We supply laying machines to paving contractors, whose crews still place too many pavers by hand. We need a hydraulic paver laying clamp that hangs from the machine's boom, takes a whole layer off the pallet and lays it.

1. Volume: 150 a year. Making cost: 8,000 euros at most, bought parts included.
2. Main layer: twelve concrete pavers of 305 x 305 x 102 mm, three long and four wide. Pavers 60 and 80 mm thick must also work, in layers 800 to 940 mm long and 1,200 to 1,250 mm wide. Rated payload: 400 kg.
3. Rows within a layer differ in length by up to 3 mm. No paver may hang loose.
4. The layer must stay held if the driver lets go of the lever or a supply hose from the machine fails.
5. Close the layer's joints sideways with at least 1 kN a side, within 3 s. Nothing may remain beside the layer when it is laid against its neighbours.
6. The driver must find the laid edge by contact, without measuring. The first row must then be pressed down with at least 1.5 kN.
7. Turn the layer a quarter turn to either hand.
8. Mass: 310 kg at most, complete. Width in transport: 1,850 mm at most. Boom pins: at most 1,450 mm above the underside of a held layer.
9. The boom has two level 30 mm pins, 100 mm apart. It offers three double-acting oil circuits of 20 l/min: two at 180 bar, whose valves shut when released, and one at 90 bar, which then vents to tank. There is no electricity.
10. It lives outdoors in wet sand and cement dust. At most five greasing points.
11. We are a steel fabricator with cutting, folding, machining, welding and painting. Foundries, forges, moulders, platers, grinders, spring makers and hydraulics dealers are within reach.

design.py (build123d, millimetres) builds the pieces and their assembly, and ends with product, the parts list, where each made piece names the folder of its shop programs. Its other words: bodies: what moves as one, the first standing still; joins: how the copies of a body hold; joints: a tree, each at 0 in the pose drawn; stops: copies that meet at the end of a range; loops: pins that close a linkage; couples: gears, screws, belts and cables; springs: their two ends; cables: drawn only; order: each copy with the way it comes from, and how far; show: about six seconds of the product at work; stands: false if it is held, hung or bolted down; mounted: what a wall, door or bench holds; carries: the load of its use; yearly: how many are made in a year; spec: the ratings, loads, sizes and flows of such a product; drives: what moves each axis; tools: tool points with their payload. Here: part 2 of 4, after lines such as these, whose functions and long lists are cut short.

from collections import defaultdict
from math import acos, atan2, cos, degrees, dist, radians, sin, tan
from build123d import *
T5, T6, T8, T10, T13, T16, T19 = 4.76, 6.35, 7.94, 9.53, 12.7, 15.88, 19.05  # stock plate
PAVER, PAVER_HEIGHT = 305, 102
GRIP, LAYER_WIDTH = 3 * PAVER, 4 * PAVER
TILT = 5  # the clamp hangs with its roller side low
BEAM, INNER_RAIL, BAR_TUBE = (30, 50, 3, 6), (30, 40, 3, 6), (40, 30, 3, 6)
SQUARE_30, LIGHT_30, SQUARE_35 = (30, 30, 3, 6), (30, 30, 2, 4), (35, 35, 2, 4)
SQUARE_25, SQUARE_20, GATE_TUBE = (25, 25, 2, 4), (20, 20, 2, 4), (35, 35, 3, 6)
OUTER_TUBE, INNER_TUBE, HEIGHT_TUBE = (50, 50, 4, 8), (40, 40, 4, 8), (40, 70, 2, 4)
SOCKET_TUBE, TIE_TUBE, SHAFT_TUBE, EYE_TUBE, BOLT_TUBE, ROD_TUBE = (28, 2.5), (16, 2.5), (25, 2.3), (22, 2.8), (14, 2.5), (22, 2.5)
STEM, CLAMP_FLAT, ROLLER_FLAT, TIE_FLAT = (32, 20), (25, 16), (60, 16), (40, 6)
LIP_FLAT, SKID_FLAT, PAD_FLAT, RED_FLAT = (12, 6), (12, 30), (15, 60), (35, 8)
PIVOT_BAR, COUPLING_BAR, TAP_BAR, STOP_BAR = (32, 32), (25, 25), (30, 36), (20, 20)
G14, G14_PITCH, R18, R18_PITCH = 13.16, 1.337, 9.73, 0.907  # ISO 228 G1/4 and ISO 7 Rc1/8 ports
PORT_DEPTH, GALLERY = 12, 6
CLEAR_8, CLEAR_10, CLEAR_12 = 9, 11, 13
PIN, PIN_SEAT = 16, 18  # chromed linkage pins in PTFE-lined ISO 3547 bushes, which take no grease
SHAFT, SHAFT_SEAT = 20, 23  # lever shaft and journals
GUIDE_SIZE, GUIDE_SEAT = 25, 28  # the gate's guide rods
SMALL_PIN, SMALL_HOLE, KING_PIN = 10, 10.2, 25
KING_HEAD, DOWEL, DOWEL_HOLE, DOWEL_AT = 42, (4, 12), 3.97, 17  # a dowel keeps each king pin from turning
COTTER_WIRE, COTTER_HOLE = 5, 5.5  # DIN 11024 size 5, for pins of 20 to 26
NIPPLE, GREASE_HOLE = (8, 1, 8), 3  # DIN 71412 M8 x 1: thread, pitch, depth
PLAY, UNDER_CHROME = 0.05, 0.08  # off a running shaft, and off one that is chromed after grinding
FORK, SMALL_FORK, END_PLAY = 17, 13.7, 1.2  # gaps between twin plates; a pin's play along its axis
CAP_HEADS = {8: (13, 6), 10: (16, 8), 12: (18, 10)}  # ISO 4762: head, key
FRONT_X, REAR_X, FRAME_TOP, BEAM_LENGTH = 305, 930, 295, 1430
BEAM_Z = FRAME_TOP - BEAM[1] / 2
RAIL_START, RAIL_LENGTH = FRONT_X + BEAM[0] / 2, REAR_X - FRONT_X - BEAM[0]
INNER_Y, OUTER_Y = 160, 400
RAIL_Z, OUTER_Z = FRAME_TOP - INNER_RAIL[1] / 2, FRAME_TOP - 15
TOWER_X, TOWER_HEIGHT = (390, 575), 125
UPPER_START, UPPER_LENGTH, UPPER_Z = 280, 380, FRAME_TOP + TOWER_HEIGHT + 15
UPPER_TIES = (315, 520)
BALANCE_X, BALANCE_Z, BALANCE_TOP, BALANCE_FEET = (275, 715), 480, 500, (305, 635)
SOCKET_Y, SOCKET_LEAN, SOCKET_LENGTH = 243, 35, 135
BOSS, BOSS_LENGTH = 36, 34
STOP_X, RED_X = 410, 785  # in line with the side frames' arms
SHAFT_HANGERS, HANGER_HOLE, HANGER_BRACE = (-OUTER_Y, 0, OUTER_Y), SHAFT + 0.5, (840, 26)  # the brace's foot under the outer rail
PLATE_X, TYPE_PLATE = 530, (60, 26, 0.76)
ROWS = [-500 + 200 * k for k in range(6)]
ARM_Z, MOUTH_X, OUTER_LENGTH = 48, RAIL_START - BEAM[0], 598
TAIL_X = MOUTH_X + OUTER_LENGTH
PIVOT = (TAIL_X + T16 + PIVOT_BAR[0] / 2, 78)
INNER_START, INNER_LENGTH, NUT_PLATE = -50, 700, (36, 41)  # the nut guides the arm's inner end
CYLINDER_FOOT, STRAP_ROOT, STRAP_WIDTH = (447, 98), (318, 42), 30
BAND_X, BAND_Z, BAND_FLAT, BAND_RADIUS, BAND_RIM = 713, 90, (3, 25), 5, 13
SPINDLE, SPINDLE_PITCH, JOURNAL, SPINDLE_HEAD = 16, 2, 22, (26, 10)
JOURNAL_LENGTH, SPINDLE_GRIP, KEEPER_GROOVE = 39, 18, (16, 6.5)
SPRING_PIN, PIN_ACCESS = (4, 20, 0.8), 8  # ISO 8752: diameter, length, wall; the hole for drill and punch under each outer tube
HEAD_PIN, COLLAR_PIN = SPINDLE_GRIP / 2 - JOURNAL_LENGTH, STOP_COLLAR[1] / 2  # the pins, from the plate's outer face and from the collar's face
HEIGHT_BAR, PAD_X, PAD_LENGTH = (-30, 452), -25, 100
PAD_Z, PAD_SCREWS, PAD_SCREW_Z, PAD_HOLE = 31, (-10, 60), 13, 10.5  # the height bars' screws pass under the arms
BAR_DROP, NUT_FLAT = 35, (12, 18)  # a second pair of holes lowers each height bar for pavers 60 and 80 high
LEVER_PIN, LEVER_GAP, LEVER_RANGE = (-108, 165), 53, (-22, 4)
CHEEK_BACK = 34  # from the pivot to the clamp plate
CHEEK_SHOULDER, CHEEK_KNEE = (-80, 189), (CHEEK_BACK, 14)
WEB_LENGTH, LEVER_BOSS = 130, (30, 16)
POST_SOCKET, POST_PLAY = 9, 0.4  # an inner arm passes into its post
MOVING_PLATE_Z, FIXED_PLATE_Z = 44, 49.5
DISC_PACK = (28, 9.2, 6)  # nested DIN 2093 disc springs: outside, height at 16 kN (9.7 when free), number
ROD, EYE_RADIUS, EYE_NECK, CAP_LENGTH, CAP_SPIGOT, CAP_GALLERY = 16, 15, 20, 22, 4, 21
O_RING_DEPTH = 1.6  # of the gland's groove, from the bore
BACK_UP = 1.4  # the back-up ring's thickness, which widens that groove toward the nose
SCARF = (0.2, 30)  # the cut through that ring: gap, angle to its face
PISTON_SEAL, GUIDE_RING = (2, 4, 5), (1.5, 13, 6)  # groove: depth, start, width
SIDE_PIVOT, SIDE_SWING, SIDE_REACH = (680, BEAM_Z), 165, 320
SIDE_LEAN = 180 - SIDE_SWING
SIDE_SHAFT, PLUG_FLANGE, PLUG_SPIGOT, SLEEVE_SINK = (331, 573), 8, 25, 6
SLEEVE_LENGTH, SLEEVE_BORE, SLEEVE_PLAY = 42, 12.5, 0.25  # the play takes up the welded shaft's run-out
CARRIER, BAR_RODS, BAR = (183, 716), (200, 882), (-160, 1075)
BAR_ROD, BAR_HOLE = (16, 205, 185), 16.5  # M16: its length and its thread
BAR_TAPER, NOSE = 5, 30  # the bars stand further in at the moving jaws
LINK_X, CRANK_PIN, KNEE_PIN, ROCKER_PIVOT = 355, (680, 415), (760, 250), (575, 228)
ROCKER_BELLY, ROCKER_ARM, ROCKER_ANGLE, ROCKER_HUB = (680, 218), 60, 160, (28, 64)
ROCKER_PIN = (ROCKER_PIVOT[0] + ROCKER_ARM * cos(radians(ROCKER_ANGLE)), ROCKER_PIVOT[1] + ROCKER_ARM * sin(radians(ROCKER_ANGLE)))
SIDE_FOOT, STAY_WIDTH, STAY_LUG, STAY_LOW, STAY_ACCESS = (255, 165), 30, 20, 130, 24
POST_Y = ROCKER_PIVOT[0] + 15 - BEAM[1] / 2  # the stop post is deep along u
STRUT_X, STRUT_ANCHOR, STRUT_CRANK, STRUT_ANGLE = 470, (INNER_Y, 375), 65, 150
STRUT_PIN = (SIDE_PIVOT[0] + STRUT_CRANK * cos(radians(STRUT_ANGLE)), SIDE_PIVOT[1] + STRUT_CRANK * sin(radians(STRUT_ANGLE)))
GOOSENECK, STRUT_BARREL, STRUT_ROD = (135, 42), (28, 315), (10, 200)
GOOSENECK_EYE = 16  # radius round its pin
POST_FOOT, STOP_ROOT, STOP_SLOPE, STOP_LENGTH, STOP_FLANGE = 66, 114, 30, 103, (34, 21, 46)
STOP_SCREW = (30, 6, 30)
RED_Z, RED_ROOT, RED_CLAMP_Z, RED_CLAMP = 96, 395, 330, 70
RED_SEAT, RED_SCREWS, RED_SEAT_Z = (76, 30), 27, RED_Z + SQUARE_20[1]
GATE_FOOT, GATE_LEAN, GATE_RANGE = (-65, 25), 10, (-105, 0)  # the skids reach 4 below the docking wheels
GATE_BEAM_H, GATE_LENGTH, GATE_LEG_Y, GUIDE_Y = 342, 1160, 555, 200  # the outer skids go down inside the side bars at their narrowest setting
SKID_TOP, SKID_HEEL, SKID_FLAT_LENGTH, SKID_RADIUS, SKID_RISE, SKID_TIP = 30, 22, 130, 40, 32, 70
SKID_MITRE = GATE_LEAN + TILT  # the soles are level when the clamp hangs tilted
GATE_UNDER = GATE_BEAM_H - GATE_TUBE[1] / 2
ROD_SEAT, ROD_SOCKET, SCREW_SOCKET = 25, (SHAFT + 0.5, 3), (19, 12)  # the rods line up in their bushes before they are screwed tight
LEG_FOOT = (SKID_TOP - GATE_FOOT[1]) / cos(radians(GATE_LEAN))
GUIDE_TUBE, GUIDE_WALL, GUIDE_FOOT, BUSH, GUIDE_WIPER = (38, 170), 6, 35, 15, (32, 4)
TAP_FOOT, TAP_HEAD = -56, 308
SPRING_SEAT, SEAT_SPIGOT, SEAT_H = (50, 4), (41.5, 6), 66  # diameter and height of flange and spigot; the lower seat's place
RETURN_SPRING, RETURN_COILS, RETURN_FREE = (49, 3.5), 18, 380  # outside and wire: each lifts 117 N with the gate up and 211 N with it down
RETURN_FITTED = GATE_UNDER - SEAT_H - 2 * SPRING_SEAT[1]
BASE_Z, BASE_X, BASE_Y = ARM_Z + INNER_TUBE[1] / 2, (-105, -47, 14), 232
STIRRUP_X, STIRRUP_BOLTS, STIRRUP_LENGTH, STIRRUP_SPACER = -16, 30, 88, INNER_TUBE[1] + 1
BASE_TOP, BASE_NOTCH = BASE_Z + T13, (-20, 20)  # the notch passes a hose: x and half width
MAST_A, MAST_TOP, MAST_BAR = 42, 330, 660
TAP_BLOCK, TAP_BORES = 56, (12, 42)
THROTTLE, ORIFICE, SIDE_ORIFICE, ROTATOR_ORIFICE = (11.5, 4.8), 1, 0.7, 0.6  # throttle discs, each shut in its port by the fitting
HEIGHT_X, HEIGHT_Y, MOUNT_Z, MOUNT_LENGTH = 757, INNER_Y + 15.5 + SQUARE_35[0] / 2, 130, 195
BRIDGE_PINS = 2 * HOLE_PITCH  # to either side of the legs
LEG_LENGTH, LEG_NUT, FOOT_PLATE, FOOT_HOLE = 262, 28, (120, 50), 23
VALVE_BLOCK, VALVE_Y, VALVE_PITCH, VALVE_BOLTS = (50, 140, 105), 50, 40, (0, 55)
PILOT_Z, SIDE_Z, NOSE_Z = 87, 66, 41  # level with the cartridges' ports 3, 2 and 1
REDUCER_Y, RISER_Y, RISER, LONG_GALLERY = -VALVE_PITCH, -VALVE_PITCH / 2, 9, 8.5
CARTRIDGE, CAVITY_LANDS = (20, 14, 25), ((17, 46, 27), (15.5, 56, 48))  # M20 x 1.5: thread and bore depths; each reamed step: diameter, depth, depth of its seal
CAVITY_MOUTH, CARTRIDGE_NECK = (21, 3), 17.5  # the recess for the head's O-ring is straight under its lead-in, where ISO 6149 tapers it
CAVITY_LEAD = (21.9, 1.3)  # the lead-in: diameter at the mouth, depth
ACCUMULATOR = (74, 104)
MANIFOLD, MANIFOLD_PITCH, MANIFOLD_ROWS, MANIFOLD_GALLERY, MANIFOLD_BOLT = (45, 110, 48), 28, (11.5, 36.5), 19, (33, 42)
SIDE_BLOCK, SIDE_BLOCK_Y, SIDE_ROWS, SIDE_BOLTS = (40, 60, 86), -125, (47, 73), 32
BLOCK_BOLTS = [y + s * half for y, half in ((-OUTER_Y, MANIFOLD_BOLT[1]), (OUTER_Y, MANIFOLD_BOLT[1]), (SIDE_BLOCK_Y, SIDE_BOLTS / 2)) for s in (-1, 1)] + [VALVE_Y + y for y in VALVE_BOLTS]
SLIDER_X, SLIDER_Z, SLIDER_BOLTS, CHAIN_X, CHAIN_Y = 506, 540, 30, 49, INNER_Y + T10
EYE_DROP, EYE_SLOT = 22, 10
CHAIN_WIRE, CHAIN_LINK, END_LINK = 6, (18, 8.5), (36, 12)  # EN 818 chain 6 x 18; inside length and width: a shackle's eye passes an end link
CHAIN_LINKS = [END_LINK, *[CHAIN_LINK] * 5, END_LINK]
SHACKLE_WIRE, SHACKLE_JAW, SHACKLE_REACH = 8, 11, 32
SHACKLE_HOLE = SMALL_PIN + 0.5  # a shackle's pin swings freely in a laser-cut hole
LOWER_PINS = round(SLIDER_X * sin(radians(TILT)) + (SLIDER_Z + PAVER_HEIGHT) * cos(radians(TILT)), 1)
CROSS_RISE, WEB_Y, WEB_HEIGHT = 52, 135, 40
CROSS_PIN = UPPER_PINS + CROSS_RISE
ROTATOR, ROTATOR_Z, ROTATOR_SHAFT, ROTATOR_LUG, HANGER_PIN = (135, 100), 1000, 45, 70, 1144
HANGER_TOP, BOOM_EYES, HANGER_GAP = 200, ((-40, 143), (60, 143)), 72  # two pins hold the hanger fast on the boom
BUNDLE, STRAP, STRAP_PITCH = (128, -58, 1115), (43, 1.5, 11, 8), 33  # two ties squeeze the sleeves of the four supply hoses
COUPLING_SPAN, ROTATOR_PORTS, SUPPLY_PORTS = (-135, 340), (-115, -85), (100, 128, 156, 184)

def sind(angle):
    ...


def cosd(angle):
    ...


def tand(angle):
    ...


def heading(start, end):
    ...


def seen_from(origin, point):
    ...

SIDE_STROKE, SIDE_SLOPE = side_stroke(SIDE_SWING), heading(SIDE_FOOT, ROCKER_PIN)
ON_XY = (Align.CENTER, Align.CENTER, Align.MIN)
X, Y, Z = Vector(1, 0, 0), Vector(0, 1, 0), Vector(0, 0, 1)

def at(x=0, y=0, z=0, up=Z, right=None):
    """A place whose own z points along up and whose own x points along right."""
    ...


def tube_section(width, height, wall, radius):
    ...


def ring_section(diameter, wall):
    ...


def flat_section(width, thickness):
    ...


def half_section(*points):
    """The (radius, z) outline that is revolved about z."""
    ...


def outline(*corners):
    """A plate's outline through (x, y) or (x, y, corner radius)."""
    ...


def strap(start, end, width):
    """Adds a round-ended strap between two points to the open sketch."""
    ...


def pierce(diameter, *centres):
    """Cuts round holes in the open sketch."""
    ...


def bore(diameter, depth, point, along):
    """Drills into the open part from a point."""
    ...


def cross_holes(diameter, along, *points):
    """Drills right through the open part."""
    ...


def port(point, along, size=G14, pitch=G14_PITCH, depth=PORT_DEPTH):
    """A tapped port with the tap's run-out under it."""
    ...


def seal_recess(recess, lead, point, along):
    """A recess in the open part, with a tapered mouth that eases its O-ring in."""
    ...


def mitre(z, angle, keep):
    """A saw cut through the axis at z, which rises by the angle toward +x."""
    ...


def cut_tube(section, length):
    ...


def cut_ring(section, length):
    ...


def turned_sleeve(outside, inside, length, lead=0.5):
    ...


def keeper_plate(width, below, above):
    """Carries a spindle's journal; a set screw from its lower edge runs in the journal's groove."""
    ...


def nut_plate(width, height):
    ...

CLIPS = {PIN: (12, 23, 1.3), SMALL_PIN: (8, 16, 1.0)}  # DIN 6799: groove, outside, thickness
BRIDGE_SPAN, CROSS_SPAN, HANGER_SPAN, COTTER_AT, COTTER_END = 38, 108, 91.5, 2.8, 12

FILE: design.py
def make_shaft_plug():
    """Origin on the face that meets the tube's end."""
    with BuildPart() as plug:
        revolve(half_section((0, -PLUG_SPIGOT), (10.9, -PLUG_SPIGOT), (11.9, 1 - PLUG_SPIGOT), (11.9, 0), (15, 0), (15, PLUG_FLANGE - 1), (14, PLUG_FLANGE), (0, PLUG_FLANGE)), Axis.Z)
        bore(SHAFT - SLEEVE_PLAY + PLAY, SLEEVE_SINK, (0, 0, PLUG_FLANGE), -Z)
        cross_holes(12, Z, (0, 0, 0))
    return plug.part


def make_journal_sleeve():
    return turned_sleeve(SHAFT - SLEEVE_PLAY, SLEEVE_BORE, SLEEVE_LENGTH)


ARM_LENGTH = SIDE_REACH - 15 - 15 / cosd(SIDE_LEAN)


def make_side_arm():
    with BuildPart() as arm:
        extrude(tube_section(*SQUARE_30), ARM_LENGTH + 10)
        mitre(ARM_LENGTH, -SIDE_LEAN, Keep.BOTTOM)
    return arm.part


def make_carrier():
    with BuildPart() as carrier:
        extrude(tube_section(*SQUARE_30), CARRIER[1])
        cross_holes(ROD_TUBE[0], X, *[(0, 0, x - CARRIER[0]) for x in BAR_RODS])
    return carrier.part


def make_carrier_sleeve():  # keeps the nuts from crushing the carrier
    return cut_ring(ROD_TUBE, SQUARE_30[0])


def make_side_lever():
    """Origin on top of the side shaft."""
    pin, rise = CRANK_PIN[1] - SIDE_PIVOT[1] - 15, 12 * tand(SIDE_LEAN)
    with BuildPart() as lever:
        with BuildSketch():
            add(outline((-14, 0), (14, 0), (21, pin, 100), (12, ARM_LENGTH - rise), (-12, ARM_LENGTH + rise), (-21, pin, 100)))
            pierce(PIN, (0, pin))
        extrude(amount=T6 / 2, both=True)
    return lever.part


def make_side_link():
    end = (dist(CRANK_PIN, KNEE_PIN), 0)
    with BuildPart() as link:
        with BuildSketch():
            strap((0, 0), end, 2 * EYE_RADIUS)
            pierce(PIN_SEAT, (0, 0), end)
        extrude(amount=T16 / 2, both=True)
    return link.part


def make_rocker_plate():
    knee, belly, pin = (seen_from(ROCKER_PIVOT, p) for p in (KNEE_PIN, ROCKER_BELLY, ROCKER_PIN))
    with BuildPart() as rocker:
        with BuildSketch():
            strap((0, 0), belly, 48)
            strap(belly, knee, 32)
            add(Rot(0, 0, ROCKER_ANGLE) * outline((0, -26), (ROCKER_ARM + 17, -15, 13), (ROCKER_ARM + 17, 15, 13), (0, 26)))
            Circle(28)
            pierce(ROCKER_HUB[0] + 0.2, (0, 0))
            pierce(PIN, knee, pin)
        extrude(amount=T6 / 2, both=True)
    return rocker.part


def make_rocker_hub():
    return turned_sleeve(ROCKER_HUB[0], PIN_SEAT, ROCKER_HUB[1])


def make_spring_lever():
    """Origin on the side shaft's axis; its notch sits on the shaft's corner."""
    u, z = seen_from(SIDE_PIVOT, STRUT_PIN)
    with BuildPart() as lever:
        with BuildSketch():
            add(outline((-15, -9), (-15, 15), (9, 15), (9, 24, 4), (u - 12, z + 16, 11), (u - 16, z - 8, 11), (-24, -9, 4)))
            pierce(SMALL_HOLE, (u, z))
        extrude(amount=T5 / 2, both=True)
    return lever.part


def make_gooseneck():
    """Origin at its pin; it arches over the side shaft when the frame is down."""
    (length, arch), eye = GOOSENECK, GOOSENECK_EYE
    with BuildPart() as neck:
        with BuildSketch():
            add(outline((-eye - 12, -eye, eye), (12, -eye, 12), (26, arch - 8, 20), (length - 45, arch - 8, 20), (length - 28, -10, 5), (length, -10), (length, 10),
                        (length - 16, 10, 5), (length - 33, arch + 10, 30), (12, arch + 10, 30)))
            pierce(SMALL_PIN, (0, 0))
        extrude(amount=T13 / 2, both=True)
        bore(8, 12, (length, 0, 0), -X)
        bore(6.8, 16, (length, 0, 0), -X)
    return neck.part


def make_side_bar():
    with BuildPart() as bar:
        extrude(tube_section(*BAR_TUBE), BAR[1])
        for x in BAR_RODS:
            bore(BAR_HOLE, 10, (-BAR_TUBE[0] / 2, 0, x - BAR[0]), X)
    return bar.part


def make_bar_nose():
    half, tongue = BAR_TUBE[0] / 2, BAR_TUBE[0] / 2 - BAR_TUBE[2] - 0.3
    with BuildPart() as nose:
        extrude(outline((-half, 0), (-half, -NOSE, 5), (half - 16, -NOSE, 5), (half, -6), (half, 0), (tongue, 0), (tongue, 12), (-tongue, 12), (-tongue, 0)), T19 / 2, both=True)
    return nose.part


def make_bar_rod():
    """Origin at the end that is welded into the bar; the thread is cut."""
    size, length, _ = BAR_ROD
    with BuildPart() as rod:
        Cylinder(size / 2, length, align=ON_XY)
        chamfer(rod.edges().sort_by(Axis.Z)[-1], 1.5)
    return rod.part


def make_stop_flange():
    """Origin at its screw; the heel below bears on the post."""
    width, above, below = STOP_FLANGE
    with BuildPart() as flange:
        with BuildSketch():
            with Locations((0, (above - below) / 2)):
                RectangleRounded(width, above + below, 5)
            pierce(12, (0, 0))
        extrude(amount=T13 / 2, both=True)
    return flange.part


def make_stop_arm():
    with BuildPart() as arm:
        extrude(tube_section(*SQUARE_30), STOP_LENGTH + 20, both=True)
        mitre(0, -STOP_SLOPE, Keep.TOP)
        mitre(STOP_LENGTH, -SIDE_LEAN - STOP_SLOPE, Keep.BOTTOM)
    return arm.part


def make_stop_nut():
    with BuildPart() as nut:
        with BuildSketch():
            RectangleRounded(40, LEG_NUT, 4)
            pierce(12, (0, 0))
        extrude(amount=T13 / 2, both=True)
    return nut.part


def make_stop_screw():
    head, height, length = STOP_SCREW
    with BuildPart() as screw:
        revolve(half_section((0, height), (head / 2 - 1, height), (head / 2, height - 1), (head / 2, 0), (4.6, 0), (4.6, -3), (6, -3), (6, 1 - length), (5, -length), (0, -length)), Axis.Z)
        bore(6, height + 1, (0, 0, height), -Z)
        with BuildSketch(Plane.XY.offset(height)):
            RegularPolygon(3.05, 6, major_radius=False)
        extrude(amount=1 - height, mode=Mode.SUBTRACT)
    return screw.part


RED_LENGTH = round(SIDE_PIVOT[0] + (SIDE_PIVOT[1] - RED_Z - 10) * tand(SIDE_LEAN) - 15 / cosd(SIDE_LEAN) - RED_ROOT - 1)


def make_rear_stop():
    return cut_tube(SQUARE_20, RED_LENGTH)


def make_stop_block():
    with BuildPart() as block:
        extrude(flat_section(*STOP_BAR), RED_SEAT[0] / 2, both=True)
        cross_holes(8, X, (0, 0, -RED_SCREWS), (0, 0, RED_SCREWS))
    return block.part


def make_red_clamp():
    with BuildPart() as clamp:
        extrude(flat_section(*RED_FLAT), RED_CLAMP / 2, both=True)
        cross_holes(CLEAR_8, Y, (0, 0, -22), (0, 0, 22))
    return clamp.part


# Tap-down gate


def gate_x(z, a=0):
    """Where a line of the gate, a across from its guides, passes the height z."""
    return GATE_FOOT[0] - (z - GATE_FOOT[1]) * tand(GATE_LEAN) + a / cosd(GATE_LEAN)


def make_gate_beam():
    with BuildPart() as beam:
        extrude(tube_section(*GATE_TUBE), GATE_LENGTH / 2, both=True)
        cross_holes(ROD_SEAT, Y, (0, 0, -GUIDE_Y), (0, 0, GUIDE_Y))
    return beam.part


def make_rod_seat():  # takes a guide rod from below and its cap screw from above
    with BuildPart() as seat:
        extrude(ring_section(ROD_SEAT - 0.1, (ROD_SEAT - 0.1 - CLEAR_12) / 2), GATE_TUBE[1])
        chamfer(seat.edges().filter_by(GeomType.CIRCLE).group_by(SortBy.RADIUS)[-1], 0.5)
        bore(*ROD_SOCKET, (0, 0, 0), Z)
        bore(*SCREW_SOCKET, (0, 0, GATE_TUBE[1]), -Z)
    return seat.part


def make_gate_leg():
    with BuildPart() as leg:
        extrude(tube_section(*LIGHT_30), GATE_UNDER - LEG_FOOT, both=True)
        mitre(0, -SKID_MITRE, Keep.TOP)
    return leg.part


def make_skid():
    """Origin on top, under the leg."""
    thickness, width = SKID_FLAT
    with BuildPart() as skid:
        with BuildLine(Plane.XZ):
            sole = Line((-SKID_HEEL, -thickness / 2), (SKID_FLAT_LENGTH - SKID_HEEL, -thickness / 2))
            bend = JernArc(sole @ 1, sole % 1, SKID_RADIUS, SKID_RISE)
            Line(bend @ 1, bend @ 1 + (bend % 1) * SKID_TIP)
        with BuildSketch(Plane.YZ.offset(-SKID_HEEL)):
            with Locations((0, -thickness / 2)):
                Rectangle(width, thickness)
        sweep()
    return skid.part


GUIDE_ROD = GATE_UNDER + ROD_SOCKET[1] - LEG_FOOT


def make_guide_rod():
    """Its top is turned down to fit the rod seat's socket."""
    neck = ROD_SOCKET[1] + 0.5
    with BuildPart() as rod:
        Cylinder((GUIDE_SIZE - UNDER_CHROME) / 2, 2 * (GUIDE_ROD - neck))
        mitre(0, -SKID_MITRE, Keep.TOP)
        rod_along(SHAFT - UNDER_CHROME, neck, GUIDE_ROD - neck)
        bore(12, 22, (0, 0, GUIDE_ROD), -Z)
        bore(10.2, 27, (0, 0, GUIDE_ROD), -Z)
    return rod.part


def make_gate_lug():
    top = GATE_UNDER - TAP_HEAD
    with BuildPart() as lug:
        with BuildSketch():
            add(outline((-16, -16, 15), (16, -16, 15), (16, top), (-16, top)))
            pierce(PIN, (0, 0))
        extrude(amount=T6 / 2, both=True)
    return lug.part


def make_gate_base():
    ear, front, back = BASE_X
    half = [(back, BASE_Y, 15), (ear, BASE_Y, 20), (ear, GUIDE_Y - 32, 20), (front, GUIDE_Y - 32, 10), (front, BASE_NOTCH[1], 3), (*BASE_NOTCH, 10)]
    with BuildPart() as base:
        with BuildSketch():
            add(outline(*half, *[(x, -y, r) for x, y, r in reversed(half)]))
            pierce(CLEAR_10, *[(STIRRUP_X, y + s * STIRRUP_BOLTS) for y in ROWS[2:4] for s in (-1, 1)])
            with Locations(*[(gate_x(BASE_Z + T13 / 2), s * GUIDE_Y) for s in (-1, 1)]):
                SlotOverall(GUIDE_TUBE[0] + 3.2, GUIDE_TUBE[0] + 0.3, mode=Mode.SUBTRACT)
        extrude(amount=T13 / 2, both=True)
    return base.part


def make_stirrup():  # lies under a middle arm
    with BuildPart() as stirrup:
        extrude(flat_section(*CLAMP_FLAT), STIRRUP_LENGTH / 2, both=True)
        cross_holes(10, Y, (0, 0, -STIRRUP_BOLTS), (0, 0, STIRRUP_BOLTS))
    return stirrup.part


def make_stirrup_spacer():
    return cut_ring(TIE_TUBE, STIRRUP_SPACER)


TAP_PIN = (GATE_FOOT[0] - TAP_FOOT * sind(GATE_LEAN), GATE_FOOT[1] + TAP_FOOT * cosd(GATE_LEAN))


def make_base_lug():  # hangs beside the barrel, between the middle jaws
    top, start, end = BASE_Z - TAP_PIN[1], BASE_X[1] + 3 - TAP_PIN[0], BASE_X[2] - 14 - TAP_PIN[0]
    with BuildPart() as lug:
        with BuildSketch():
            add(outline((-16, -16, 14), (16, -16, 14), (end, top - 12, 10), (end, top), (start, top), (-16, 10, 20)))
            pierce(PIN, (0, 0))
        extrude(amount=T6 / 2, both=True)
    return lug.part


def make_guide_tube():
    diameter, length = GUIDE_TUBE
    with BuildPart() as tube:
        extrude(ring_section(diameter, GUIDE_WALL), length)
        for z, way in ((0, Z), (length, -Z)):
            bore(*GUIDE_WIPER, (0, 0, z), way)
            bore(GUIDE_SEAT, GUIDE_WIPER[1] + BUSH, (0, 0, z), way)
            bore(GUIDE_SEAT - 0.5, GUIDE_WIPER[1] + BUSH + 0.4, (0, 0, z), way)
    return tube.part


def make_spring_seat():
    (flange, thick), (spigot, height), inside = SPRING_SEAT, SEAT_SPIGOT, GUIDE_TUBE[0] / 2 + 0.1
    top = thick + height
    with BuildPart() as seat:
        revolve(half_section((inside, 0), (flange / 2 - 0.5, 0), (flange / 2, 0.5), (flange / 2, thick), (spigot / 2, thick), (spigot / 2, top - 0.8), (spigot / 2 - 0.8, top), (inside, top)), Axis.Z)
    return seat.part


def make_return_spring():  # lifts the gate as soon as the release line is vented
    return cut_ring(RETURN_SPRING, RETURN_FITTED)


MAST_FOOT = (BASE_TOP - GATE_FOOT[1] - MAST_A * sind(GATE_LEAN)) / cosd(GATE_LEAN)


def make_mast_post():
    with BuildPart() as post:
        extrude(tube_section(*SQUARE_25), MAST_TOP - MAST_FOOT, both=True)
        mitre(0, -GATE_LEAN, Keep.TOP)
    return post.part


def make_mast_bar():
    return cut_tube(SQUARE_25, MAST_BAR)


def make_tap_block():
    """Two passages across y; a throttle disc lies under the release line's inlet."""
    half = TAP_BAR[1] / 2
    with BuildPart() as block:
        extrude(flat_section(*TAP_BAR), TAP_BLOCK)
        for z in TAP_BORES:
            cross_holes(GALLERY, Y, (0, 0, z))
            port((0, half, z), -Y)
            port((0, -half, z), Y)
    return block.part


# Height adjusters


def make_mounting_tube():
    return cut_tube(SQUARE_35, MOUNT_LENGTH)


def make_mounting_cap():
    return keeper_plate(SQUARE_35[0], SQUARE_35[0] / 2, SQUARE_35[0] / 2)


def make_bridge_tube():
    return cut_tube(LIGHT_30, 2 * HEIGHT_Y - SQUARE_35[0])


def make_bridge_ear():
    reach = BRIDGE_PINS - SQUARE_35[0] / 2
    with BuildPart() as ear:
        with BuildSketch():
            add(outline((-14, -16, 12), (reach, -16), (reach, 16), (-14, 16, 12)))
            pierce(CLEAR_10, (0, 0))
        extrude(amount=T6 / 2, both=True)
    return ear.part


def make_height_leg():
    return cut_tube(SQUARE_30, LEG_LENGTH)


def make_leg_nut():
    return nut_plate(LEG_NUT, LEG_NUT)


def make_height_foot():
    with BuildPart() as foot:
        with BuildSketch():
            RectangleRounded(*FOOT_PLATE, 12)
            pierce(FOOT_HOLE, (0, 0))  # the spindle goes in here, and water drains
        extrude(amount=T8 / 2, both=True)
    return foot.part


# Hydraulic blocks


def make_valve_block():
    """Origin in the middle of the underside. Grip oil enters the reducing valve at -y by its side and leaves by its nose. A riser leads it to the side
    of the check valve in the middle, which holds the load on its nose: that gallery carries the grip cylinders, the gauge and the accumulator.
    The release gallery at the top pilots the check valve and drains the reducing valve's spring room."""
    (depth, width, height), (thread, thread_depth, bore_depth) = VALVE_BLOCK, CARTRIDGE
    with BuildPart() as block:
        Box(depth, width, height, align=ON_XY)
        for y in (REDUCER_Y, 0):
            seal_recess(CAVITY_MOUTH, CAVITY_LEAD, (0, y, height), -Z)
            bore(thread, thread_depth, (0, y, height), -Z)
            bore(thread - 1.5, bore_depth, (0, y, height), -Z)
            for step, step_depth, _ in CAVITY_LANDS:
                bore(step, step_depth, (0, y, height), -Z)
                bore(step - 0.5, step_depth + 0.4, (0, y, height), -Z)
            with Locations(at(0, y, height - step_depth - 0.4, -Z)):  # the drill's point
                Cone((step - 0.5) / 2, 0, (step - 0.5) / 2 / tand(59), align=ON_XY, mode=Mode.SUBTRACT)
            bore(GALLERY + 1, height - NOSE_Z + 5, (0, y, height), -Z)
        for y, z in ((REDUCER_Y, SIDE_Z), (VALVE_PITCH, NOSE_Z), (VALVE_PITCH, PILOT_Z)):
            cross_holes(GALLERY, X, (0, y, z))
            for s in (-1, 1):
                port((s * depth / 2, y, z), X * -s)
        for y, z in ((0, NOSE_Z), (RISER_Y, PILOT_Z)):
            bore(GALLERY, depth / 2, (-depth / 2, y, z), X)
            port((-depth / 2, y, z), X)
        cross_holes(GALLERY, Y, (0, 0, PILOT_Z))
        bore(GALLERY, width / 2 + RISER_Y, (0, -width / 2, NOSE_Z), Y)
        bore(RISER, SIDE_Z + 5, (0, RISER_Y, 0), Z)
        bore(LONG_GALLERY, width / 2 - RISER_Y, (0, width / 2, SIDE_Z), -Y)
        bore(GALLERY, width / 2, (0, width / 2, NOSE_Z), -Y)
        for s, z in ((-1, NOSE_Z), (-1, PILOT_Z), (1, NOSE_Z), (1, SIDE_Z), (1, PILOT_Z)):
            port((0, s * width / 2, z), Y * -s)
        for y in VALVE_BOLTS:
            port((0, y, 0), Z, 8, 1.25, 12)
    return block.part

def make_manifold():
    """Two galleries, each with three ports in the face at x = 0 and one in each end."""
    depth, width, height = MANIFOLD
    with BuildPart() as block:
        Box(depth, width, height, align=(Align.MIN, Align.CENTER, Align.MIN))
        for z in MANIFOLD_ROWS:
            cross_holes(GALLERY, Y, (MANIFOLD_GALLERY, 0, z))
            for s in (-1, 1):
                port((MANIFOLD_GALLERY, s * width / 2, z), Y * -s)
            for k in (-1, 0, 1):
                port((0, k * MANIFOLD_PITCH, z), X)
                bore(GALLERY, MANIFOLD_GALLERY, (0, k * MANIFOLD_PITCH, z), X)
        cross_holes(CLEAR_8, Z, *[(MANIFOLD_BOLT[0], s * MANIFOLD_BOLT[1], 0) for s in (-1, 1)])
    return block.part


def make_side_block():
    """Origin in the middle of the underside. Each of two inlets branches to both side cylinders; a throttle disc lies under each outlet."""
    depth, width, height = SIDE_BLOCK
    with BuildPart() as block:
        Box(depth, width, height, align=ON_XY)
        for z in SIDE_ROWS:
            cross_holes(GALLERY, Y, (0, 0, z))
            port((-depth / 2, 0, z), X)
            bore(GALLERY, depth / 2, (-depth / 2, 0, z), X)
            for s in (-1, 1):
                port((0, s * width / 2, z), Y * -s)
        for s in (-1, 1):
            port((0, s * SIDE_BOLTS / 2, 0), Z, 8, 1.25, 12)
    return block.part


# Suspension


def make_slider():
    """Its top edge is level when the clamp hangs tilted."""
    half, holes = CHAIN_X + 16, BALANCE_Z - SLIDER_Z
    top = lambda x: -EYE_DROP / cosd(TILT) - x * tand(TILT)
    with BuildPart() as slider:
        with BuildSketch():
            add(outline((-half, holes - 18, 6), (half, holes - 18, 6), (half, top(half), 4), (-half, top(-half), 4)))
            pierce(CLEAR_10, (-SLIDER_BOLTS, holes), (SLIDER_BOLTS, holes))
        extrude(amount=T10 / 2, both=True)
    return slider.part


def make_chain_eye():
    """Its slot straddles the slider."""
    slot, foot = T10 / 2 + 0.15, -EYE_DROP - EYE_SLOT
    with BuildPart() as eye:
        with BuildSketch():
            add(outline((-15, foot, 2), (-slot, foot), (-slot, -EYE_DROP), (slot, -EYE_DROP), (slot, foot), (15, foot, 2), (15, 15, 14), (-15, 15, 14)))
            pierce(SHACKLE_HOLE, (0, 0))
        extrude(amount=T10 / 2, both=True)
    return eye.part


def make_crossbeam_plate():
    half = [(CHAIN_Y + 16, -CROSS_RISE - 15, 13), (CHAIN_Y + 16, -CROSS_RISE + 15, 13), (WEB_Y - 10, -CROSS_RISE + 30, 40), (62, -CROSS_RISE + 30, 30), (26, 30, 25)]
    with BuildPart() as plate:
        with BuildSketch():
            add(outline(*half, *[(-y, z, r) for y, z, r in reversed(half)]))
            pierce(KING_PIN, (0, 0))
            pierce(DOWEL_HOLE, (0, -DOWEL_AT))
            pierce(SHACKLE_HOLE, (-CHAIN_Y, -CROSS_RISE), (CHAIN_Y, -CROSS_RISE))
            pierce(22, (-95, 7 - CROSS_RISE), (95, 7 - CROSS_RISE))
        extrude(amount=T10 / 2, both=True)
    return plate.part


def make_crossbeam_web():
    with BuildPart() as web:
        with BuildSketch():
            Rectangle(2 * CHAIN_X - T10, WEB_HEIGHT)
            pierce(10, (0, 0))
        extrude(amount=T8 / 2, both=True)
    return web.part


CROSS_BOSS = 21


def make_crossbeam_boss():
    return turned_sleeve(40, KING_PIN, CROSS_BOSS)


def make_hanger_plate():
    with BuildPart() as plate:
        with BuildSketch():
            add(outline((-10, -52, 33), (150, 130, 30), (150, HANGER_TOP, 5), (-80, HANGER_TOP, 5), (-80, 130, 30)))
            pierce(KING_PIN, (0, 0))
            pierce(DOWEL_HOLE, (0, DOWEL_AT))
            pierce(50.2, *BOOM_EYES)
            with Locations((26, 78)):
                RectangleRounded(26, 30, 3, mode=Mode.SUBTRACT)
        extrude(amount=T10 / 2, both=True)
    return plate.part


def make_boom_eye():  # takes one of the boom's two 30 mm pins
    return turned_sleeve(50, 30, HANGER_GAP + 2 * T10 + 12, 1)


def make_coupling_bar():
    with BuildPart() as bar:
        extrude(flat_section(*COUPLING_BAR), COUPLING_SPAN[1])
        cross_holes(G14, Y, *[(0, 0, x - COUPLING_SPAN[0]) for x in ROTATOR_PORTS + SUPPLY_PORTS])
    return bar.part


# Bought parts

HEXAGONS = {8: (13, 5.3, 6.8), 10: (16, 6.4, 8.4), 12: (18, 7.5, 10.8), 16: (24, 10, 14.8)}  # across flats, head, nut
WASHERS = {12: (13, 24, 2.5)}


def hexagon(flats, height, z=0):
    """Adds a hexagon with chamfered corners to the open part."""
    with BuildPart(mode=Mode.PRIVATE) as prism:
        with BuildSketch(Plane.XY.offset(z)):
            RegularPolygon(flats / 2, 6, major_radius=False)
        extrude(amount=height)
        lead = flats * 0.07
        revolve(half_section((0, z), (flats / 2, z), (flats * 0.6, z + lead), (flats * 0.6, z + height - lead), (flats / 2, z + height), (0, z + height)), Axis.Z, mode=Mode.INTERSECT)
    add(prism.part)


def rod_along(diameter, length, z=0):
    """Adds a cylinder on the axis, from z upward, to the open part."""
    with Locations((0, 0, z)):
        Cylinder(diameter / 2, length, align=ON_XY)


def make_bolt(size, length):
    with BuildPart() as bolt:
        rod_along(size, length, -length)
        hexagon(*HEXAGONS[size][:2])
    return bolt.part


def make_nut(size, height=None, insert=0):
    flats, _, full = HEXAGONS[size]
    with BuildPart() as nut:
        hexagon(flats, height or full)
        if insert:
            with Locations((0, 0, full)):
                Cone(flats * 0.47, flats * 0.4, insert, align=ON_XY)
        cross_holes(size, Z, (0, 0, 0))
    return nut.part


def make_washer(size):
    inside, outside, thickness = WASHERS[size]
    return cut_ring((outside, (outside - inside) / 2), thickness)


def make_wide_washer():
    return cut_ring((30, 9.75), 2.5)


def make_cap_screw(size, length):
    head, key = CAP_HEADS[size]
    with BuildPart() as screw:
        rod_along(size, length, -length)
        rod_along(head, size)
        with BuildSketch(Plane.XY.offset(size)):
            RegularPolygon(key / 2, 6, major_radius=False)
        extrude(amount=-size / 2, mode=Mode.SUBTRACT)
    return screw.part


def make_threaded_rod(size, length):
    with BuildPart() as rod:
        rod_along(size, length, -length)
    return rod.part


def make_spindle_rod(length, stop):
    """Plain threaded rod, drilled for its pins through the holes of its head and its collar once these are screwed on."""
    top = SPINDLE_GRIP - JOURNAL_LENGTH
    with BuildPart() as rod:
        rod_along(SPINDLE, length, -length)
        cross_holes(SPRING_PIN[0], Y, (0, 0, HEAD_PIN - top), (0, 0, stop - COLLAR_PIN - top))
    return rod.part


def make_spring_pin():  # its slit is drawn shut
    diameter, length, wall = SPRING_PIN
    with BuildPart() as pin:
        extrude(ring_section(diameter + 0.04, wall), length / 2, both=True)
        chamfer(pin.edges().filter_by(GeomType.CIRCLE).group_by(SortBy.RADIUS)[-1], 0.5)
    return pin.part


def make_dowel():
    with BuildPart() as dowel:
        rod_along(*DOWEL)
    return dowel.part


def make_set_screw():
    with BuildPart() as screw:
        rod_along(6, 10, -10)
        with BuildSketch():
            RegularPolygon(1.5, 6, major_radius=False)
        extrude(amount=-2.5, mode=Mode.SUBTRACT)
    return screw.part


def make_clip(size):
    groove, outside, thickness = CLIPS[size]
    with BuildPart() as clip:
        with BuildSketch():
            Circle(outside / 2)
            Circle(groove / 2, mode=Mode.SUBTRACT)
            Rectangle(outside, 0.85 * groove, align=(Align.MIN, Align.CENTER), mode=Mode.SUBTRACT)
        extrude(amount=thickness)
    return clip.part


def make_spring_cotter():
    """Origin on the pin's axis; the straight leg passes through the pin, and the bowed leg snaps over it."""
    wire, bow = COTTER_WIRE, (KING_PIN + COTTER_WIRE) / 2
    with BuildPart() as cotter:
        with BuildLine():
            lead = PolarLine((-bow * cosd(50), bow * sind(50)), 1, 40, mode=Mode.PRIVATE)
            flare = JernArc(lead @ 0, -(lead % 0), 1.5 * wire, -70)
            Line(flare @ 1, flare @ 1 + (flare % 1) * 2 * wire)
            hug = JernArc(lead @ 0, lead % 0, bow, -80)
            neck = JernArc(hug @ 1, hug % 1, 1.5 * wire, 65)
            rise = Line(neck @ 1, neck @ 1 + (neck % 1) * 4 * wire)
            eye = JernArc(rise @ 1, rise % 1, (rise @ 1).Y / (1 + cosd(25)), -205)
            leg = Line(eye @ 1, (-bow - 3 * wire, 0))
        with BuildSketch(Plane(leg @ 1, z_dir=X)):
            Circle(wire / 2)
        sweep()
    return cotter.part


def make_disc_pack():
    outside, height, leaves = DISC_PACK  # the discs are drawn flat
    leaf = height / leaves
    rim = [p for k in range(leaves) for p in ((outside / 2 - 0.6, k * leaf), (outside / 2, k * leaf + 0.3), (outside / 2, (k + 1) * leaf - 0.3))]
    with BuildPart() as pack:
        revolve(half_section((5.1, 0), *rim, (outside / 2 - 0.6, height), (5.1, height)), Axis.Z)
    return pack.part


def make_ring(inside, outside, length):
    return cut_ring((outside, (outside - inside) / 2), length)


def make_guide_ring(size):
    depth, _, width = GUIDE_RING
    with BuildPart() as ring:
        with BuildSketch():
            add(ring_section(size - 0.02, depth - 0.01))
            Rectangle(size, 1.5, align=(Align.MIN, Align.CENTER), mode=Mode.SUBTRACT)
        extrude(amount=width - 0.4)
    return ring.part


def make_o_ring(inside, cord=2):
    with BuildPart() as ring:
        Torus((inside + cord) / 2, cord / 2)
    return ring.part


def make_back_up_ring(size):
    """It opens at its scarf cut to pass over the gland's land."""
    thickness, (gap, slope) = BACK_UP, SCARF
    with BuildPart() as ring:
        extrude(ring_section(size, O_RING_DEPTH), thickness)
        with Locations(Pos(size / 2, 0, thickness / 2) * Rot(slope, 0, 0)):
            Box(size / 2, size / 2, gap, mode=Mode.SUBTRACT)
    return ring.part


def make_grease_nipple():
    with BuildPart() as nipple:
        revolve(half_section((0, -5.5), (NIPPLE[0] / 2, -5.5), (NIPPLE[0] / 2, 0), (2.4, 0), (2.4, 5.5), (3.25, 6.8), (3.25, 8), (2, 9.5), (0, 9.5)), Axis.Z)
        hexagon(9, 3)
    return nipple.part


def make_tube_plug(width, height, wall, radius):
    """Origin at the tube's end."""
    with BuildPart() as plug:
        with BuildSketch():
            RectangleRounded(width, height, radius)
        extrude(amount=3)
        with BuildSketch():
            RectangleRounded(width - 2 * wall + 0.04, height - 2 * wall + 0.04, radius - wall + 0.02)  # its ribs are drawn squeezed flat
        extrude(amount=-5)
    return plug.part


STRAIGHT_END, ELBOW_END, SMALL_END = 48, (44, 27), (36, 22)  # where the hose leaves the ferrule


def make_straight_end():
    with BuildPart() as fitting:
        rod_along(G14, 10, -10)
        hexagon(19, 8)
        hexagon(17, 13, 8)
        rod_along(17, STRAIGHT_END - 21, 21)
        cross_holes(5, Z, (0, 0, 0))
    return fitting.part


def elbow_end(thread, stud, flats, tube, ferrule, reach, height):
    """The straight adapter is screwed in first; the elbow is then aimed, and its swivel nut drawn up. Both are drawn as one"""
    with BuildPart() as fitting:
        with BuildLine(Plane.XZ, mode=Mode.PRIVATE) as bend:
            FilletPolyline((0, 4), (0, height), (16, height), radius=tube)
        sweep(Pos(0, 0, 4) * Face(Wire.make_circle(tube / 2)), bend.wire())
        rod_along(thread, stud + 2, -stud)
        hexagon(flats, 7 if thread == G14 else 5, 0 if thread == G14 else 2)  # a taper thread stands off its port
        hexagon(flats - 2, height - tube - 8, 8)
        with Locations(at(14, 0, height, X)):
            Cylinder(ferrule / 2, reach - 14, align=ON_XY)
        with BuildLine(Plane.XZ, mode=Mode.PRIVATE) as passage:
            FilletPolyline((0, -stud), (0, height), (reach, height), radius=tube)
        sweep(Pos(0, 0, -stud) * Face(Wire.make_circle(tube / 2 - 1.5)), passage.wire(), mode=Mode.SUBTRACT)
    return fitting.part


def make_elbow_end():
    return elbow_end(G14, 10, 19, 9, 16, *ELBOW_END)


def make_cylinder_elbow():
    return elbow_end(R18, 6.5, 14, 7, 14, *SMALL_END)


def make_hose_strap():
    size, wall, radius, width = STRAP
    with BuildPart() as band:
        extrude(tube_section(size, size, wall, radius), width / 2, both=True)
    return band.part


def make_port_plug():
    with BuildPart() as plug:
        rod_along(G14, 10, -10)
        rod_along(19, 5)
        with BuildSketch(Plane.XY.offset(5)):
            RegularPolygon(3, 6, major_radius=False)
        extrude(amount=-6, mode=Mode.SUBTRACT)
    return plug.part


def make_expander_plug():
    with BuildPart() as plug:
        rod_along(RISER + 0.06, RISER + 1)
    return plug.part


def make_coupler():
    with BuildPart() as coupler:
        rod_along(G14, 10, -10)
        hexagon(19, 12)
        rod_along(14, 20, 12)
        cross_holes(5, Z, (0, 0, 0))
    return coupler.part


def make_cartridge(stem):
    """Two sealing lands part its nose, side and pilot ports."""
    thread, thread_depth, _ = CARTRIDGE
    with BuildPart() as valve:
        for step, _, seal in CAVITY_LANDS:
            rod_along(step - PLAY, 6, -seal - 6)
            rod_along(step - 3, seal, -seal)
        rod_along(thread, thread_depth - 2 - CAVITY_MOUTH[1], 2 - thread_depth)
        rod_along(CARTRIDGE_NECK, CAVITY_MOUTH[1], -CAVITY_MOUTH[1])
        hexagon(24, 10)
        rod_along(12, stem, 10)
    return valve.part


def make_gauge():
    with BuildPart() as gauge:
        rod_along(G14, 10, -10)
        hexagon(17, 10)
        rod_along(50, 26, 10)
        bore(45, 2, (0, 0, 36), -Z)
    return gauge.part


def make_accumulator():
    diameter, height = ACCUMULATOR
    with BuildPart() as vessel:
        rod_along(diameter, height - 24, 12)
        fillet(vessel.edges().filter_by(GeomType.CIRCLE), 26)
        rod_along(G14, 10, -10)
        hexagon(22, 13)
        rod_along(20, 13, height - 13)
        bore(GALLERY, 22, (0, 0, -10), Z)
    return vessel.part


BALL_VALVE = 56


def make_ball_valve():
    with BuildPart() as valve:
        rod_along(G14, 10, -10)
        hexagon(22, BALL_VALVE)
        with Locations((0, 0, BALL_VALVE / 2)):
            Box(26, 26, 36)
        with Locations(at(13, 0, BALL_VALVE / 2, X)):
            Cylinder(5, 12, align=ON_XY)
        with BuildSketch(Plane.XZ):
            strap((25, BALL_VALVE / 2), (38, BALL_VALVE / 2 + 20), 5)
            strap((38, BALL_VALVE / 2 + 20), (38, BALL_VALVE / 2 + 70), 5)
        extrude(amount=6, both=True)
        cross_holes(GALLERY, Z, (0, 0, 0))
        bore(G14, PORT_DEPTH, (0, 0, BALL_VALVE), -Z)
    return valve.part


def make_throttle_disc(orifice):
    return make_ring(orifice, *THROTTLE)


def make_strut_barrel():
    diameter, length = STRUT_BARREL
    with BuildPart() as barrel:
        with Locations(at(up=Y)):
            Cylinder(10, 12)
        rod_along(10, 16, 6)
        rod_along(diameter, length - 20, 20)
        cross_holes(SMALL_PIN, Y, (0, 0, 0))
        bore(STRUT_ROD[0], STRUT_ROD[1], (0, 0, length), -Z)
    return barrel.part


def make_strut_rod():
    diameter, length = STRUT_ROD
    with BuildPart() as rod:
        rod_along(diameter - 0.1, length, -length)
        rod_along(8, 10)
    return rod.part


ROTATOR_NECK = (80, 24)


def make_rotator_housing():
    (diameter, height), (neck, neck_height) = ROTATOR, ROTATOR_NECK
    pin = HANGER_PIN - ROTATOR_Z
    with BuildPart() as housing:
        rod_along(diameter, height)
        chamfer(housing.edges().filter_by(GeomType.CIRCLE), 3)
        with Locations((0, 0, height)):
            Box(neck, ROTATOR_LUG, neck_height, align=ON_XY)
        with BuildSketch(Plane.XZ):
            strap((0, height), (0, pin), 52)
        extrude(amount=ROTATOR_LUG / 2, both=True)
        cross_holes(KING_PIN, Y, (0, 0, pin))
        bore(ROTATOR_SHAFT, 30, (0, 0, 0), Z)
        bore(diameter - 35, 45, (0, 0, 30), Z)
        for s in (-1, 1):
            port((-neck / 2, s * 16, height + 13), X)
    return housing.part


def make_rotator_shaft():
    drop = ROTATOR_Z - CROSS_PIN
    with BuildPart() as shaft:
        rod_along(ROTATOR_SHAFT - 0.1, drop + 56, -drop - 24)
        rod_along(ROTATOR[0] - 35.2, 44.9, 30.05)
        cross_holes(KING_PIN, X, (0, 0, -drop))
    return shaft.part


def make_shackle():
    """Origin on its pin, which lies along x; the bow points to -z."""
    leg, wire = (SHACKLE_JAW + SHACKLE_WIRE) / 2, SHACKLE_WIRE / 2
    drop = SHACKLE_REACH + wire - leg
    with BuildPart() as shackle:
        with BuildLine(Plane.XZ):
            Line((-leg, -7), (-leg, -drop))
            ThreePointArc((-leg, -drop), (0, -drop - leg), (leg, -drop))
            Line((leg, -drop), (leg, -7))
        with BuildSketch(Plane.XY.offset(-7)):
            with Locations((-leg, 0)):
                Circle(wire - 0.3)
        sweep()
        with Locations(at(-leg, up=X), at(leg, up=X)):
            Cylinder(10, SHACKLE_WIRE)
        cross_holes(SMALL_PIN, X, (0, 0, 0))
    return shackle.part


SHACKLE_WIDTH = SHACKLE_JAW + 2 * SHACKLE_WIRE


def make_shackle_pin():
    with BuildPart() as pin:
        rod_along(SMALL_PIN, SHACKLE_WIDTH, -SHACKLE_WIDTH)
        rod_along(15, 3)
        with BuildSketch(Plane.XZ):
            with Locations((0, 8)):
                Circle(7)
                Circle(2, mode=Mode.SUBTRACT)
        extrude(amount=2.5, both=True)
    return pin.part


def chain_link(length, width):
    """Hangs down from the origin, the inside of its top."""
    with BuildPart(mode=Mode.PRIVATE) as link:
        with BuildSketch(Plane.YZ, mode=Mode.PRIVATE) as middle:
            with Locations((0, -length / 2)):
                SlotOverall(length + CHAIN_WIRE - 0.5, width + CHAIN_WIRE, rotation=90)
        path = middle.sketch.wire()
        with BuildSketch(Plane(path @ 0, z_dir=path % 0)):
            Circle(CHAIN_WIRE / 2)
        sweep(path=path)
    return link.part


def make_chain():
    with BuildPart() as chain:
        for k, link in enumerate(CHAIN_LINKS):
            add(Location((0, 0, -sum(length for length, _ in CHAIN_LINKS[:k])), 90 * k) * chain_link(*link))
    return chain.part


def make_paver_layer():
    with BuildPart() as layer:
        with Locations((GRIP / 2, 0, -PAVER_HEIGHT / 2)):
            Box(GRIP - 12, LAYER_WIDTH - 12, PAVER_HEIGHT - 12)
            with GridLocations(PAVER + 1, PAVER + 1, 3, 4):
                Box(PAVER - 2, PAVER - 3, PAVER_HEIGHT)
    return layer.part


# Where every copy goes, what it is joined to, and in which order

CLAMP = Pos(0, 0, LOWER_PINS) * Rot(0, -TILT, 0) * Pos(-SLIDER_X, 0, -SLIDER_Z)
places, bodies = defaultdict(list), {"hanger": []}
# Every glue join on a thread is thread locker, which a spanner undoes
joins, order, joints, loops, couples, stops, drives, cables = [], [], [], [], [], [], [], []
EMPTY = {"pavers": 150}  # with the layer set down
JAWS, springs = [], []
CLAMPED = {}  # the plate that each jaw is bolted to
ends = {}  # hose ends: body, point and the way the hose leaves


def spot(frame, *point):
    return [round(v, 3) for v in (frame * Pos(*point)).position]


def aim(frame, way):
    return [round(v, 6) for v in ((frame * Pos(way.normalized())).position - frame.position)]


def upright_xz(x, y, z):
    """A plate drawn in x and z."""
    return at(x, y, z, -Y, X)


def upright_uz(s, x, u, z):
    """A plate drawn in u and z, on the side s."""
    return at(x, s * u, z, X * s, Y * s)


class Unit:
    """A sub-assembly. Copies are placed in its frame, in the order in which they go on."""

    def __init__(self, name, body, frame=CLAMP, steps=None):
        self.name, self.body, self.frame, self.steps = name, body, frame, [] if steps is None else steps
        self.last = {}  # the latest copy of each piece

    def place(self, piece, place, body=None, **joined):
        places[piece].append(self.frame * place)
        copy = self.last[piece] = f"{piece}-{len(places[piece])}"
        bodies.setdefault(body or self.body, []).append(copy)
        for kind, others in joined.items():
            joins.extend([copy, other, kind] for other in ([others] if isinstance(others, str) else others))
        return copy

    def step(self, copies, way=Z, travel=60, **more):
        move = {"path": [[round(v * leg.length, 3) for v in aim(self.frame, leg)] for leg in way]} if isinstance(way, list) else {"from": aim(self.frame, way), "travel": travel}
        self.steps.append({"put": copies, **(move if self.steps else {}), **more})

    def put(self, piece, place, way=None, travel=60, body=None, **joined):
        """Without a way, the copy comes in along its own z."""
        copy = self.place(piece, place, body, **joined)
        self.step([copy], way or place.z_axis.direction, travel)
        return copy

    def take(self, unit, way=Z, travel=200, **more):
        order.append({"group": unit.name, "steps": unit.steps})
        self.step(["@" + unit.name], way, travel, **more)

    def bolt(self, size, length, place, grip=None, body=None, locked_in=()):
        """A hexagon bolt; with a grip, a lock nut goes on behind the work."""
        copy = self.put(f"Bolt M{size}x{length}", place, travel=length + 10, body=body, glue=locked_in)
        if grip:
            self.put(f"Lock nut M{size}", place * at(z=-grip, up=-Z), travel=length - grip + 10, body=body)
        return copy

    def pin(self, piece, size, span, place, body=None):
        """A headed pin with its retaining clip."""
        copy = self.put(piece, place, travel=span + 10, body=body)
        clip = place * at(z=-span - CLIPS[size][2] - 0.025)
        self.put(f"Clip {CLIPS[size][0]}", clip, -clip.x_axis.direction, 25, body, snap=copy)
        return copy

    def king_pin(self, piece, span, place, plate, body=None):
        """A headed pin with its dowel, its spring cotter and its grease nipple."""
        self.put("Dowel", place * at(DOWEL_AT, 0, 4 - DOWEL[1]), travel=20, body=body, press=plate)
        copy = self.put(piece, place, travel=span + 20, body=body)
        self.put("Spring cotter", place * at(z=-span - COTTER_AT), place.x_axis.direction, 60, body, snap=copy)
        self.put("Grease nipple", place * at(z=5), travel=15, body=body)

    def spring_pin(self, spindle, z, hub, rod, body):
        """Pins a head or a collar to its rod, at z in the spindle's frame."""
        self.put("Spring pin", spindle * at(z=z, up=-Y), travel=50, body=body, press=[hub, rod])

    def plug(self, piece, place, tube):
        self.put(piece, place, travel=15, press=tube)

    def hose_end(self, name, piece, place, body=None):
        self.put(piece, place, travel=20, body=body)
        reach, height = {"Hose end": (0, STRAIGHT_END), "Hose elbow": ELBOW_END, "Cylinder elbow": SMALL_END}[piece]
        ends[name] = (body or self.body, spot(self.frame * place, reach, 0, height), aim(self.frame * place, X if reach else Z))


def joint(name, kind, on, moves, point, axis, limits=None, frame=CLAMP, **more):
    joints.append({"name": name, "type": kind, "on": on, "moves": moves, "at": spot(frame, *point), "axis": aim(frame, axis), **({"range": list(limits)} if limits else {}), **more})


def loop(first, second, point, axis, frame=CLAMP):
    loops.append({"between": [first, second], "at": spot(frame, *point), "axis": aim(frame, axis)})


FORKS = [LINK_X + k * (FORK + T6) / 2 for k in (-1, 1)]


def main_frame():
    frame = Unit("main frame", "frame")
    front = frame.put("Front beam", at(FRONT_X, 0, BEAM_Z, -Y, X))
    inner = {s: frame.put("Inner rail", at(RAIL_START, s * INNER_Y, RAIL_Z, X), Z, weld=front) for s in (-1, 1)}
    outer = {s: frame.put("Outer rail", at(RAIL_START, s * OUTER_Y, OUTER_Z, X), Z, weld=front) for s in (-1, 1)}
    rear = frame.put("Rear beam", at(REAR_X, 0, BEAM_Z, Y, X), X, weld=[*inner.values(), *outer.values()])
    for y in ROWS:
        frame.put("Front sleeve", at(RAIL_START, y, BEAM_Z, -X), weld=front)
    for y in BLOCK_BOLTS:
        frame.put("Rear sleeve", at(REAR_X, y, FRAME_TOP - BEAM[1]), weld=rear)
    bosses, upper = [], {}
    for s in (-1, 1):
        for x, beam, out in ((FRONT_X, front, -X), (REAR_X, rear, X)):
            place = at(x - out.X * BOSS_LENGTH / 2, s * SIDE_PIVOT[0], SIDE_PIVOT[1], out)
            bosses.append((place, frame.put("Bearing boss", place, weld=beam)))
            frame.put("Handle socket", at(x, s * SOCKET_Y, FRAME_TOP, Vector(0, s * sind(SOCKET_LEAN), cosd(SOCKET_LEAN)), Vector(0, s * cosd(SOCKET_LEAN), -sind(SOCKET_LEAN))), Z, weld=beam)
        posts = [frame.put("Tower post", at(x, s * INNER_Y, FRAME_TOP), weld=inner[s]) for x in TOWER_X]
        upper[s] = frame.put("Upper beam", at(UPPER_START, s * INNER_Y, UPPER_Z, X), Z, weld=posts)
        for side in (-1, 1):
            frame.put("Strut lug", upright_uz(s, STRUT_X + side * (SMALL_FORK + T5) / 2, *STRUT_ANCHOR), Y * s, weld=upper[s])
        frame.put("Balance plate", upright_xz(0, s * INNER_Y, 0), Z, weld=upper[s])
        outrigger = frame.put("Outrigger", at(STOP_X, s * (OUTER_Y + 15), OUTER_Z, Y * s), weld=outer[s])
        post = frame.put("Stop post", at(STOP_X, s * POST_Y, POST_FOOT, Z, X * s), -Z, weld=outrigger)
        stay = frame.put("Front stay", upright_uz(s, RAIL_START + T10 / 2, *SIDE_FOOT), -Z, 120, weld=[front, inner[s]])
        thrust = lambda x: upright_uz(s, x, *SIDE_FOOT) * Rot(0, 0, SIDE_SLOPE)
        tube = frame.put("Stay tube", thrust(RAIL_START + T10) * at(-STAY_LUG - BEAM[1] / 2, 0, 0, Z * s, Y), -Z, weld=stay)
        for x in FORKS:
            frame.put("Stay lug", thrust(x), Y * s, weld=tube)
        frame.put("Rear stay", upright_uz(s, STOP_X + (BEAM[0] + T10) / 2, *SIDE_FOOT), X, 30, weld=[post, tube, inner[s]])
        seat = RED_X + STOP_BAR[0] / 2
        post = frame.put("Rear post", at(seat + T10 + 15, s * OUTER_Y, RED_SEAT_Z - RED_SEAT[1] / 2), -Z, weld=outer[s])
        frame.put("Stop plate", at(seat + T10 / 2, s * OUTER_Y, RED_SEAT_Z, -X), weld=post)
    for x in UPPER_TIES:
        frame.put("Upper tie", at(x, 15 - INNER_Y, UPPER_Z, Y), Z, weld=list(upper.values()))
    for y in SHAFT_HANGERS:
        frame.put("Braced hanger" if y else "Shaft hanger", upright_xz(PIVOT[0], y, PIVOT[1]), -Z, weld=[rear, outer[y // OUTER_Y]] if y else rear)
    frame.put("Hose guide", at(FRONT_X, 0, FRAME_TOP - BEAM[1]), -Z, weld=front)
    for place, boss in bosses:
        frame.put("Bush 20x30", place * Pos(0, 0, BOSS_LENGTH - 30), travel=40, press=boss)
    for s in (-1, 1):
        for x, beam in ((FRONT_X, front), (REAR_X, rear)):
            frame.plug("Beam plug", at(x, s * BEAM_LENGTH / 2, BEAM_Z, Y * s), beam)
        frame.plug("Tube plug", at(UPPER_START, s * INNER_Y, UPPER_Z, -X), upper[s])
        frame.plug("Tube plug", at(UPPER_START + UPPER_LENGTH, s * INNER_Y, UPPER_Z, X), upper[s])
    frame.put("Type plate", upright_xz(PLATE_X, -INNER_Y - 15 - TYPE_PLATE[2] / 2, RAIL_Z), travel=20, glue=inner[-1])
    return frame


def outer_arm(n, y):
    arm = Unit(f"outer arm {n}", "frame", CLAMP * Pos(0, y, 0))
    tube = arm.put("Outer tube", at(MOUTH_X, 0, ARM_Z, X))
    tail = arm.put("Tail plate", at(TAIL_X + T16 / 2, 0, ARM_Z, X), weld=tube)
    arm.put("Pivot block", upright_xz(PIVOT[0], 0, PIVOT[1]), X, weld=tail)
    for s in (-1, 1):
        arm.put("Cylinder strap", upright_xz(CYLINDER_FOOT[0], s * (OUTER_TUBE[0] + T6) / 2, CYLINDER_FOOT[1]), Y * s, weld=tube)
    band = arm.put("Tie band", at(BAND_X, 0, ARM_Z - OUTER_TUBE[1] / 2, X), -Z, 100, weld=tube)
    arm.put("Band spacer", at(BAND_X, -OUTER_TUBE[0] / 2, BAND_Z, Y), Z, weld=band)
    arm.put("Arm hanger", upright_xz(MOUTH_X, 0, ARM_Z), -X, weld=tube)
    return arm


def spindle(kind, n, frame, length, stop):
    """The frame's origin is on the outer face of the spindle's plate. The nut meets the collar at z = stop."""
    unit = Unit(f"{kind} spindle {n}", f"{kind} spindle {n}", frame)
    rod = unit.put(f"Spindle rod {length}", at(z=SPINDLE_GRIP - JOURNAL_LENGTH))
    collar = unit.put("Stop collar", at(z=stop, up=-Z), travel=30, glue=rod)
    unit.spring_pin(at(), stop - COLLAR_PIN, collar, rod, unit.body)
    return unit, rod, collar


def inner_arm(n, y, body):
    red = "Red " if n in (2, 4) else ""
    named = lambda piece: red + piece.lower() if red else piece
    arm = Unit(f"inner arm {n}", body, CLAMP * Pos(0, y, 0))
    tube = arm.put(named("Inner tube"), at(INNER_START - POST_SOCKET, 0, ARM_Z, X))
    nut = arm.put(named("Arm nut"), at(INNER_START + INNER_LENGTH + T19 / 2, 0, ARM_Z, X), weld=tube)
    CLAMPED[n, "fixed"] = arm.put(named("Jaw post"), at(INNER_START - T13 / 2, 0, FIXED_PLATE_Z, X), -X, weld=tube)
    if n in (2, 5):
        out = Y * (1 if y > 0 else -1)
        seat = INNER_TUBE[0] / 2 + PAD_FLAT[0]
        arm.put(named("Height pad"), at(PAD_X, out.Y * (seat - PAD_FLAT[0] / 2), PAD_Z, X), out, weld=tube)
        # The bar can be screwed on at its upper holes; this setting is not listed as a joint
        arm.put(named("Height bar"), at(HEIGHT_BAR[0], out.Y * (seat + HEIGHT_TUBE[0] / 2), HEIGHT_TUBE[1] / 2, X), out)
        strip = arm.put("Nut bar", at(PAD_X, out.Y * (seat + HEIGHT_TUBE[2] + NUT_FLAT[0] / 2), PAD_SCREW_Z, X), -X, PAD_LENGTH + 50)
        for x in PAD_SCREWS:
            arm.put("Cap screw M10x30", at(x, out.Y * INNER_TUBE[0] / 2, PAD_SCREW_Z, -out), glue=strip)
    return arm, nut


def lever(n, y):
    unit = Unit(f"lever {n}", f"lever {n}", CLAMP * Pos(PIVOT[0], y, PIVOT[1]))
    plate = CLAMPED[n, "moving"] = unit.put("Clamp plate", at(CHEEK_BACK + T13 / 2, 0, MOVING_PLATE_Z - PIVOT[1], X))
    cheeks = {s: unit.put(piece, upright_xz(0, s * LEVER_GAP / 2, 0), -X, weld=plate) for s, piece in ((-1, "Near cheek"), (1, "Far cheek"))}
    slope = heading(CHEEK_KNEE, CHEEK_SHOULDER)
    along, out = Vector(cosd(slope), 0, sind(slope)), Vector(sind(slope), 0, -cosd(slope))
    unit.put("Lever web", at(*(Vector(CHEEK_KNEE[0], 0, CHEEK_KNEE[1]) + along * (WEB_LENGTH / 2 + 25) - out * 8), out, along), weld=list(cheeks.values()))
    pads = {s: unit.put("Lever pad", upright_xz(0, s * (LEVER_GAP + 3 * T5) / 2, 0), Y * s, weld=cheeks[s]) for s in (-1, 1)}
    bosses = {s: unit.put("Lever boss", at(0, s * LEVER_GAP / 2, 0, Y * s), weld=[cheeks[s], pads[s]]) for s in (-1, 1)}
    for s, boss in bosses.items():
        unit.put("Bush 20x15", at(0, s * (LEVER_GAP / 2 + 1), 0, Y * s), travel=25, press=boss)
    return unit
